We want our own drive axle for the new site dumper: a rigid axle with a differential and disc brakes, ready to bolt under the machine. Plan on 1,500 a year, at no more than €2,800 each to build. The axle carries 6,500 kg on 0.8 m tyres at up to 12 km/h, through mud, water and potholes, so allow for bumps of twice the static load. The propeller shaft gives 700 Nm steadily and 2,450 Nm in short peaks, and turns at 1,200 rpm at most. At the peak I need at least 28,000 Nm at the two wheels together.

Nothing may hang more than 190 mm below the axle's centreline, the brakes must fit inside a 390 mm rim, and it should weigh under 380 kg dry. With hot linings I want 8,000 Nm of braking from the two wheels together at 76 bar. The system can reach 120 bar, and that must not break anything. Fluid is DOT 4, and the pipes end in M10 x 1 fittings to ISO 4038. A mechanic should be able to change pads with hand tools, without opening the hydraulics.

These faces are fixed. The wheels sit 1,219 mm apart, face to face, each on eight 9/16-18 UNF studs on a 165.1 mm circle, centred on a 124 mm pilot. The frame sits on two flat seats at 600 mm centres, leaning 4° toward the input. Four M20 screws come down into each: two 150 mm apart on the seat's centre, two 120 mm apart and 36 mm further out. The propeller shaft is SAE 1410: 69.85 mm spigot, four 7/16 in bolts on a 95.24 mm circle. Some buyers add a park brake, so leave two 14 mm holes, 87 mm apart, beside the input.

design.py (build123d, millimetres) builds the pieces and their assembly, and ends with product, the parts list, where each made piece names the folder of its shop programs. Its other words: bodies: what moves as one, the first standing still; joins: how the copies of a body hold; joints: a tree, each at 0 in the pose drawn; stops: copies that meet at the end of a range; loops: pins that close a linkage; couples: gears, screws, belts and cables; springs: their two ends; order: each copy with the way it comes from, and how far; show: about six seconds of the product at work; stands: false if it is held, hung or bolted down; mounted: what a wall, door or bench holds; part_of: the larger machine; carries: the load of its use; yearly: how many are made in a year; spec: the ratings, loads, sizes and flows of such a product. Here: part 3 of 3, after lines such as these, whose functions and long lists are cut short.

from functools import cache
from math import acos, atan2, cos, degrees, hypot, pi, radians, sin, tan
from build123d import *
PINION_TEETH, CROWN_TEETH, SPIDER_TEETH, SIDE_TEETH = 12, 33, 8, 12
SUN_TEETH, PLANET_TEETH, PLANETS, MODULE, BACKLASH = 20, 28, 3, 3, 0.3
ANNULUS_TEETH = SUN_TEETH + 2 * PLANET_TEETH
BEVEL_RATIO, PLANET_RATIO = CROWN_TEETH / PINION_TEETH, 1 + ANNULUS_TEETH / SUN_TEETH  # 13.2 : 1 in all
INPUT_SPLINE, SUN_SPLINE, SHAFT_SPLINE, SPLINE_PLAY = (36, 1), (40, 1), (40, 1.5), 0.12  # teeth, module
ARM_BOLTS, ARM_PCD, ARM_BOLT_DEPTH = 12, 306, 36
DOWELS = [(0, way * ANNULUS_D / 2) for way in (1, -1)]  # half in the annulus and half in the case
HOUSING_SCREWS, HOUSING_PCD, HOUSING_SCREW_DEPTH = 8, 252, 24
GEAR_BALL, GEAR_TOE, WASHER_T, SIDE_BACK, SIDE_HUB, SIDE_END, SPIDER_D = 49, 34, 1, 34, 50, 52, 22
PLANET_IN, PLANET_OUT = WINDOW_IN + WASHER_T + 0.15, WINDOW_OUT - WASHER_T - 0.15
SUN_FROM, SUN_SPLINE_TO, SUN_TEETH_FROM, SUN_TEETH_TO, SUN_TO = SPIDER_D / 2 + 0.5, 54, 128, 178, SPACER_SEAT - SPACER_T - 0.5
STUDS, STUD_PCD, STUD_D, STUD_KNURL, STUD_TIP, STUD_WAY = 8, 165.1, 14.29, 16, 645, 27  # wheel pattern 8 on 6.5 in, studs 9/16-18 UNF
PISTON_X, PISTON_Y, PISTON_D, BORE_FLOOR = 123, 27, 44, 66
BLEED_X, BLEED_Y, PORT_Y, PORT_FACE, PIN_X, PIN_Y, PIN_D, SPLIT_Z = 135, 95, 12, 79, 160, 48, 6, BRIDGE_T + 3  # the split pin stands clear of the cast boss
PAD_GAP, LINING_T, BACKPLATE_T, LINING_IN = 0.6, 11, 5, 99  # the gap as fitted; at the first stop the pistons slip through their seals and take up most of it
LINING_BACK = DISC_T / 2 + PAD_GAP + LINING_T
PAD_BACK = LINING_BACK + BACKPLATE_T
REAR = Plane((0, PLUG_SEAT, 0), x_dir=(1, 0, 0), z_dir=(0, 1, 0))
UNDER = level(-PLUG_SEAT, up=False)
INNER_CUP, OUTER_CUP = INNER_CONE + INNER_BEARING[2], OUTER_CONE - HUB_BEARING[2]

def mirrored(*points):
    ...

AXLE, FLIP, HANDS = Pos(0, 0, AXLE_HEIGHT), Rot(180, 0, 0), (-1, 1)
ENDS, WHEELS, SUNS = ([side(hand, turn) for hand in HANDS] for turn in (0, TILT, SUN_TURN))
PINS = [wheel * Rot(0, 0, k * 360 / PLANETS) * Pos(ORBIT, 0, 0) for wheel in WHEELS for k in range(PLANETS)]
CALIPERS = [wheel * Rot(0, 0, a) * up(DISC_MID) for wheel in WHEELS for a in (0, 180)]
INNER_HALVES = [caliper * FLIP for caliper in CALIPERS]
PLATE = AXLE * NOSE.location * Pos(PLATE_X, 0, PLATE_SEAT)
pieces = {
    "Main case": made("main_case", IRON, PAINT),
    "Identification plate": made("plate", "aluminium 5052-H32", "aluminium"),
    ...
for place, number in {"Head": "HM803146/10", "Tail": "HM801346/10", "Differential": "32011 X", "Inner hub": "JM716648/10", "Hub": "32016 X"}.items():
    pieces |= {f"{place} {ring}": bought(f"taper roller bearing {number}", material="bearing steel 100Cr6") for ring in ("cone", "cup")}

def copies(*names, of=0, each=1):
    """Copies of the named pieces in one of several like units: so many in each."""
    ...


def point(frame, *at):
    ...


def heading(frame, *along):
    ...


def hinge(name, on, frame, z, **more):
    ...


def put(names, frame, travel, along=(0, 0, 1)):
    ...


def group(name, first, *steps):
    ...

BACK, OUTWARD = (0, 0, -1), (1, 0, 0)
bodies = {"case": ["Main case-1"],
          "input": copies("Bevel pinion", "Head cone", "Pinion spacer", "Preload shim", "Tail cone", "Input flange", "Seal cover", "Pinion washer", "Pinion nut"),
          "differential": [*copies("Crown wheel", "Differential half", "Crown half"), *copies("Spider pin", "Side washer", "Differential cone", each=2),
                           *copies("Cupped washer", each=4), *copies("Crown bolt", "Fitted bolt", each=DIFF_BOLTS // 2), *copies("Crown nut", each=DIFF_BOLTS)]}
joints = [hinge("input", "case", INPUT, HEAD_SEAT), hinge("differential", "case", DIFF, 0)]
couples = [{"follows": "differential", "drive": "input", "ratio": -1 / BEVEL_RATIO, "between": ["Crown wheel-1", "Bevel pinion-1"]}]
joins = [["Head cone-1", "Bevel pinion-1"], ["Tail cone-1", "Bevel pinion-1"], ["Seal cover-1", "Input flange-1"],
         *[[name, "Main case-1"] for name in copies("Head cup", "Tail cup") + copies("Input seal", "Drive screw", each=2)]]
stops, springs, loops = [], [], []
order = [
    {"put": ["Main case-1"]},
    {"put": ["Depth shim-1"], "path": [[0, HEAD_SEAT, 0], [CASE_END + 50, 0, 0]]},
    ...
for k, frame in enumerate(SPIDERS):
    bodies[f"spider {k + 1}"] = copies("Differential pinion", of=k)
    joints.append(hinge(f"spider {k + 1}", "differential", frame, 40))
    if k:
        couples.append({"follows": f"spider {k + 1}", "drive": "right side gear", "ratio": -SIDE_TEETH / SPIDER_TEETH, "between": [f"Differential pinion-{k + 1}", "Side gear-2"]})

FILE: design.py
for i, (hand, end, wheel) in enumerate(zip(("left", "right"), ENDS, WHEELS)):
    one = lambda *names, each=1: copies(*names, of=i, each=each)
    arm = f"{hand.title()} arm-1"
    bodies[f"{hand} side gear"], bodies[f"{hand} sun"] = one("Side gear"), one("Sun shaft")
    bodies[f"{hand} wheel"] = [*one("Planet carrier", "Thrust spacer", "Snap ring", "Hub", "Hub seal", "Shaft O-ring", "Axle shaft", "Inner hub cup", "Hub cup"),
                               *one("Planet pin", "Spring pin", "Needle spacer", each=PLANETS), *one("Needle bearing", "Planet washer", each=2 * PLANETS),
                               *one("Wheel stud", "Shaft screw", each=STUDS)]
    # The sun floats between its planets and has no bearing, so its hinge on the case is only its axis
    joints += [hinge(f"{hand} side gear", "differential", end, SIDE_BACK), hinge(f"{hand} sun", "case", end, SUN_TEETH_FROM), hinge(f"{hand} wheel", "case", wheel, INNER_CUP)]
    loops.append({"between": [f"{hand} side gear", f"{hand} sun"], "at": point(SUNS[i], SUN_SPLINE[0] * SUN_SPLINE[1] / 2, 0, SIDE_BACK), "axis": heading(end, 0, 0, 1)})
    couples += [{"follows": f"{hand} side gear", "drive": "spider 1", "ratio": -SPIDER_TEETH / SIDE_TEETH, "between": [*one("Side gear"), "Differential pinion-1"]},
                {"follows": f"{hand} wheel", "drive": f"{hand} sun", "ratio": 1 / PLANET_RATIO, "between": [f"Planet-{i * PLANETS + 1}", *one("Sun shaft")]}]
    joins += [[*one("Differential cone"), ("Differential half-1", "Crown half-1")[i]], [*one("Hub seal sleeve"), arm], one("Snap ring", "Planet carrier") + ["snap"],
              *[[name, *one("Hub")] for name in one("Hub seal", "Inner hub cup", "Hub cup") + one("Wheel stud", each=STUDS)]]
    planets = []
    for k in range(i * PLANETS, (i + 1) * PLANETS):
        pin, needles = PINS[k], copies("Needle bearing", of=k, each=2)
        bodies[f"planet {k + 1}"] = copies("Planet", of=k)
        joints.append(hinge(f"planet {k + 1}", f"{hand} wheel", pin, PLANET_IN))
        couples.append({"follows": f"planet {k + 1}", "drive": f"{hand} wheel", "ratio": -ANNULUS_TEETH / PLANET_TEETH, "between": [f"Planet-{k + 1}", *one("Annulus")]})
        joins.append([f"Spring pin-{k + 1}", *one("Planet carrier")])
        washers = copies("Planet washer", of=k, each=2)
        planets += [group(f"planet {k + 1}", copies("Planet", of=k), *[put([name], pin, 50) for name in (needles[0], f"Needle spacer-{k + 1}", needles[1], washers[1])], put(washers[:1], pin, 5, BACK)),
                    put([f"@planet {k + 1}"], pin, 80, OUTWARD), put(copies("Planet pin", of=k), pin, 120), put(copies("Spring pin", of=k), pin, 60, OUTWARD)]
    rings = one("Inner hub cone", "Inner hub cup"), one("Hub cone", "Hub cup")
    order += [
        put(one("Bearing housing"), end, 115), put(one("Housing screw", each=HOUSING_SCREWS), end, 115),
        *[put(names, end, 180) for names in (one("Adjuster"), one("Lock screw"), one("Annulus"), one("Dowel", each=len(DOWELS)), one("Sun shaft"))],
        group(f"{hand} carrier", one("Planet carrier"), *[put(one(name), end, 80, BACK) for name in ("Thrust spacer", "Snap ring")], *planets),
        put([f"@{hand} carrier"], end, 75), put([arm], end, 60), put(one("Arm bolt", each=ARM_BOLTS), end, 58),
        group(f"{hand} hub", one("Hub"), put(one("Wheel stud", each=STUDS), end, 165, BACK), put(rings[0], end, 50, BACK), put(one("Hub seal", "Hub seal sleeve"), end, 25, BACK)),
        *[put(names, end, 110) for names in ([f"@{hand} hub"], rings[1], one("Hub spacer"), one("Tab washer"), one("Hub nut"), one("Shaft O-ring"))],
        put(one("Axle shaft"), end, 460), put(one("Shaft screw", each=STUDS), end, 60)]

for c, (outer, inner) in enumerate(zip(CALIPERS, INNER_HALVES)):
    two = lambda *names: copies(*names, of=c, each=2)
    halves = copies("Outer caliper half", "Inner caliper half", of=c)
    for k, (half, frame) in enumerate(zip(halves, (outer, inner)), 2 * c):
        name, pistons, seals = f"pad {k + 1}", copies("Piston", of=k, each=2), copies("Piston seal", "Wiper ring", of=k, each=2)
        bodies[name] = [f"Brake pad-{k + 1}", *pistons]
        joints.append({"name": name, "type": "slide", "on": "case", "moves": name, "at": point(frame, PISTON_X, 0, PAD_BACK), "axis": heading(frame, *BACK),
                       "range": [0, PAD_GAP], "holds_by": [seals[0], pistons[0]]})
        stops += [{"joint": name, "at": 0, "between": [pistons[0], half]}, {"joint": name, "at": PAD_GAP, "between": [f"Brake pad-{k + 1}", f"Hub-{c // 2 + 1}"]}]
        order.append(group(f"half {k + 1}", [half], put(seals, frame, 45, BACK), put(pistons, frame, 70, BACK)))
    springs += [{"copy": name, "from": [f"pad {2 * c + 1}", point(inner, x, y, -LINING_BACK)], "to": [f"pad {2 * c + 2}", point(inner, x, y, LINING_BACK)]}
                for name, (x, y) in zip(two("Pad spring"), mirrored((PIN_X, PIN_Y)))]
    order += [
        group(f"caliper {c + 1}", [f"@half {2 * c + 2}"], put(two("Bridge O-ring"), outer, 10), put([f"@half {2 * c + 1}"], outer, 10),
              put(two("Long bridge screw", "Short bridge screw", "Bleed screw") + copies("Port plug", of=c), inner, 75)),
        put([f"@caliper {c + 1}"], outer, 90, OUTWARD), put(two("Caliper washer"), inner, 24), put(two("Caliper screw"), inner, 41),
        put(two("Brake pad"), outer, 80, OUTWARD), put(two("Pad spring"), outer, 25, OUTWARD), put(two("Pad pin"), inner, 105),
        {"put": two("Split pin"), "in_place": "opened"}]  # pushed through straight, then opened

order += [put(["Identification plate-1"], PLATE, 10), put(copies("Drive screw", each=2), PLATE, 10), put(["Breather washer-1"], AXLE, 15), put(["Breather-1"], AXLE, 20),
          put(["Oil plug-1"], REAR.location, 20), put(["Oil plug-2"], UNDER.location, 20)]
BRAKES = [name for name in bodies if name.startswith("pad")]

product = {
    "name": "Drive axle with differential and disc brakes", "yearly": 1500, "part_of": "site dumper", "stands": False, "mounted": ["Left arm-1", "Right arm-1"],
    "pieces": pieces, "bodies": bodies, "joins": [[*join, "press"][:3] for join in joins], "joints": joints, "couples": couples, "loops": loops, "stops": stops, "springs": springs, "order": order,
    "carries": [{"on": ["Hub-1", "Hub-2"], "newtons": 63800, "way": [0, 0, 1]}],
    "spec": {"size": [1290, None, None], "grams": 347000,
             "mates": [["Hub-1", "PCD 165.1"], ["Hub-2", "PCD 165.1"], ["Input flange-1", "PCD 95.24"], ["Left arm-1", "M20"], ["Right arm-1", "M20"],
                       ["Main case-1", "G1/2"]],  # the ports are Rp1/2, of the same size
             "loads": [{"joint": "input", "newton_metres": 2450}, *[{"in": name, "bar": 120} for name in copies("Outer caliper half", "Inner caliper half")]],
             "flows": [{"of": "brake fluid", "bar": 120, "bore": 3,
                        "in": point(INNER_HALVES[0], PISTON_X, PORT_Y, BORE_FLOOR + 1), "out": point(CALIPERS[0], PISTON_X, 0, BORE_FLOOR - 2)}]},
    "show": [{"move": {"input": 2380}, "seconds": 3, "steady": True}, {"move": {"input": 3570, "spider 1": 360}, "seconds": 2, "steady": True},
             {"move": {name: PAD_GAP for name in BRAKES}, "seconds": 0.5}, {"move": {name: 0 for name in BRAKES}, "seconds": 0.5}]}
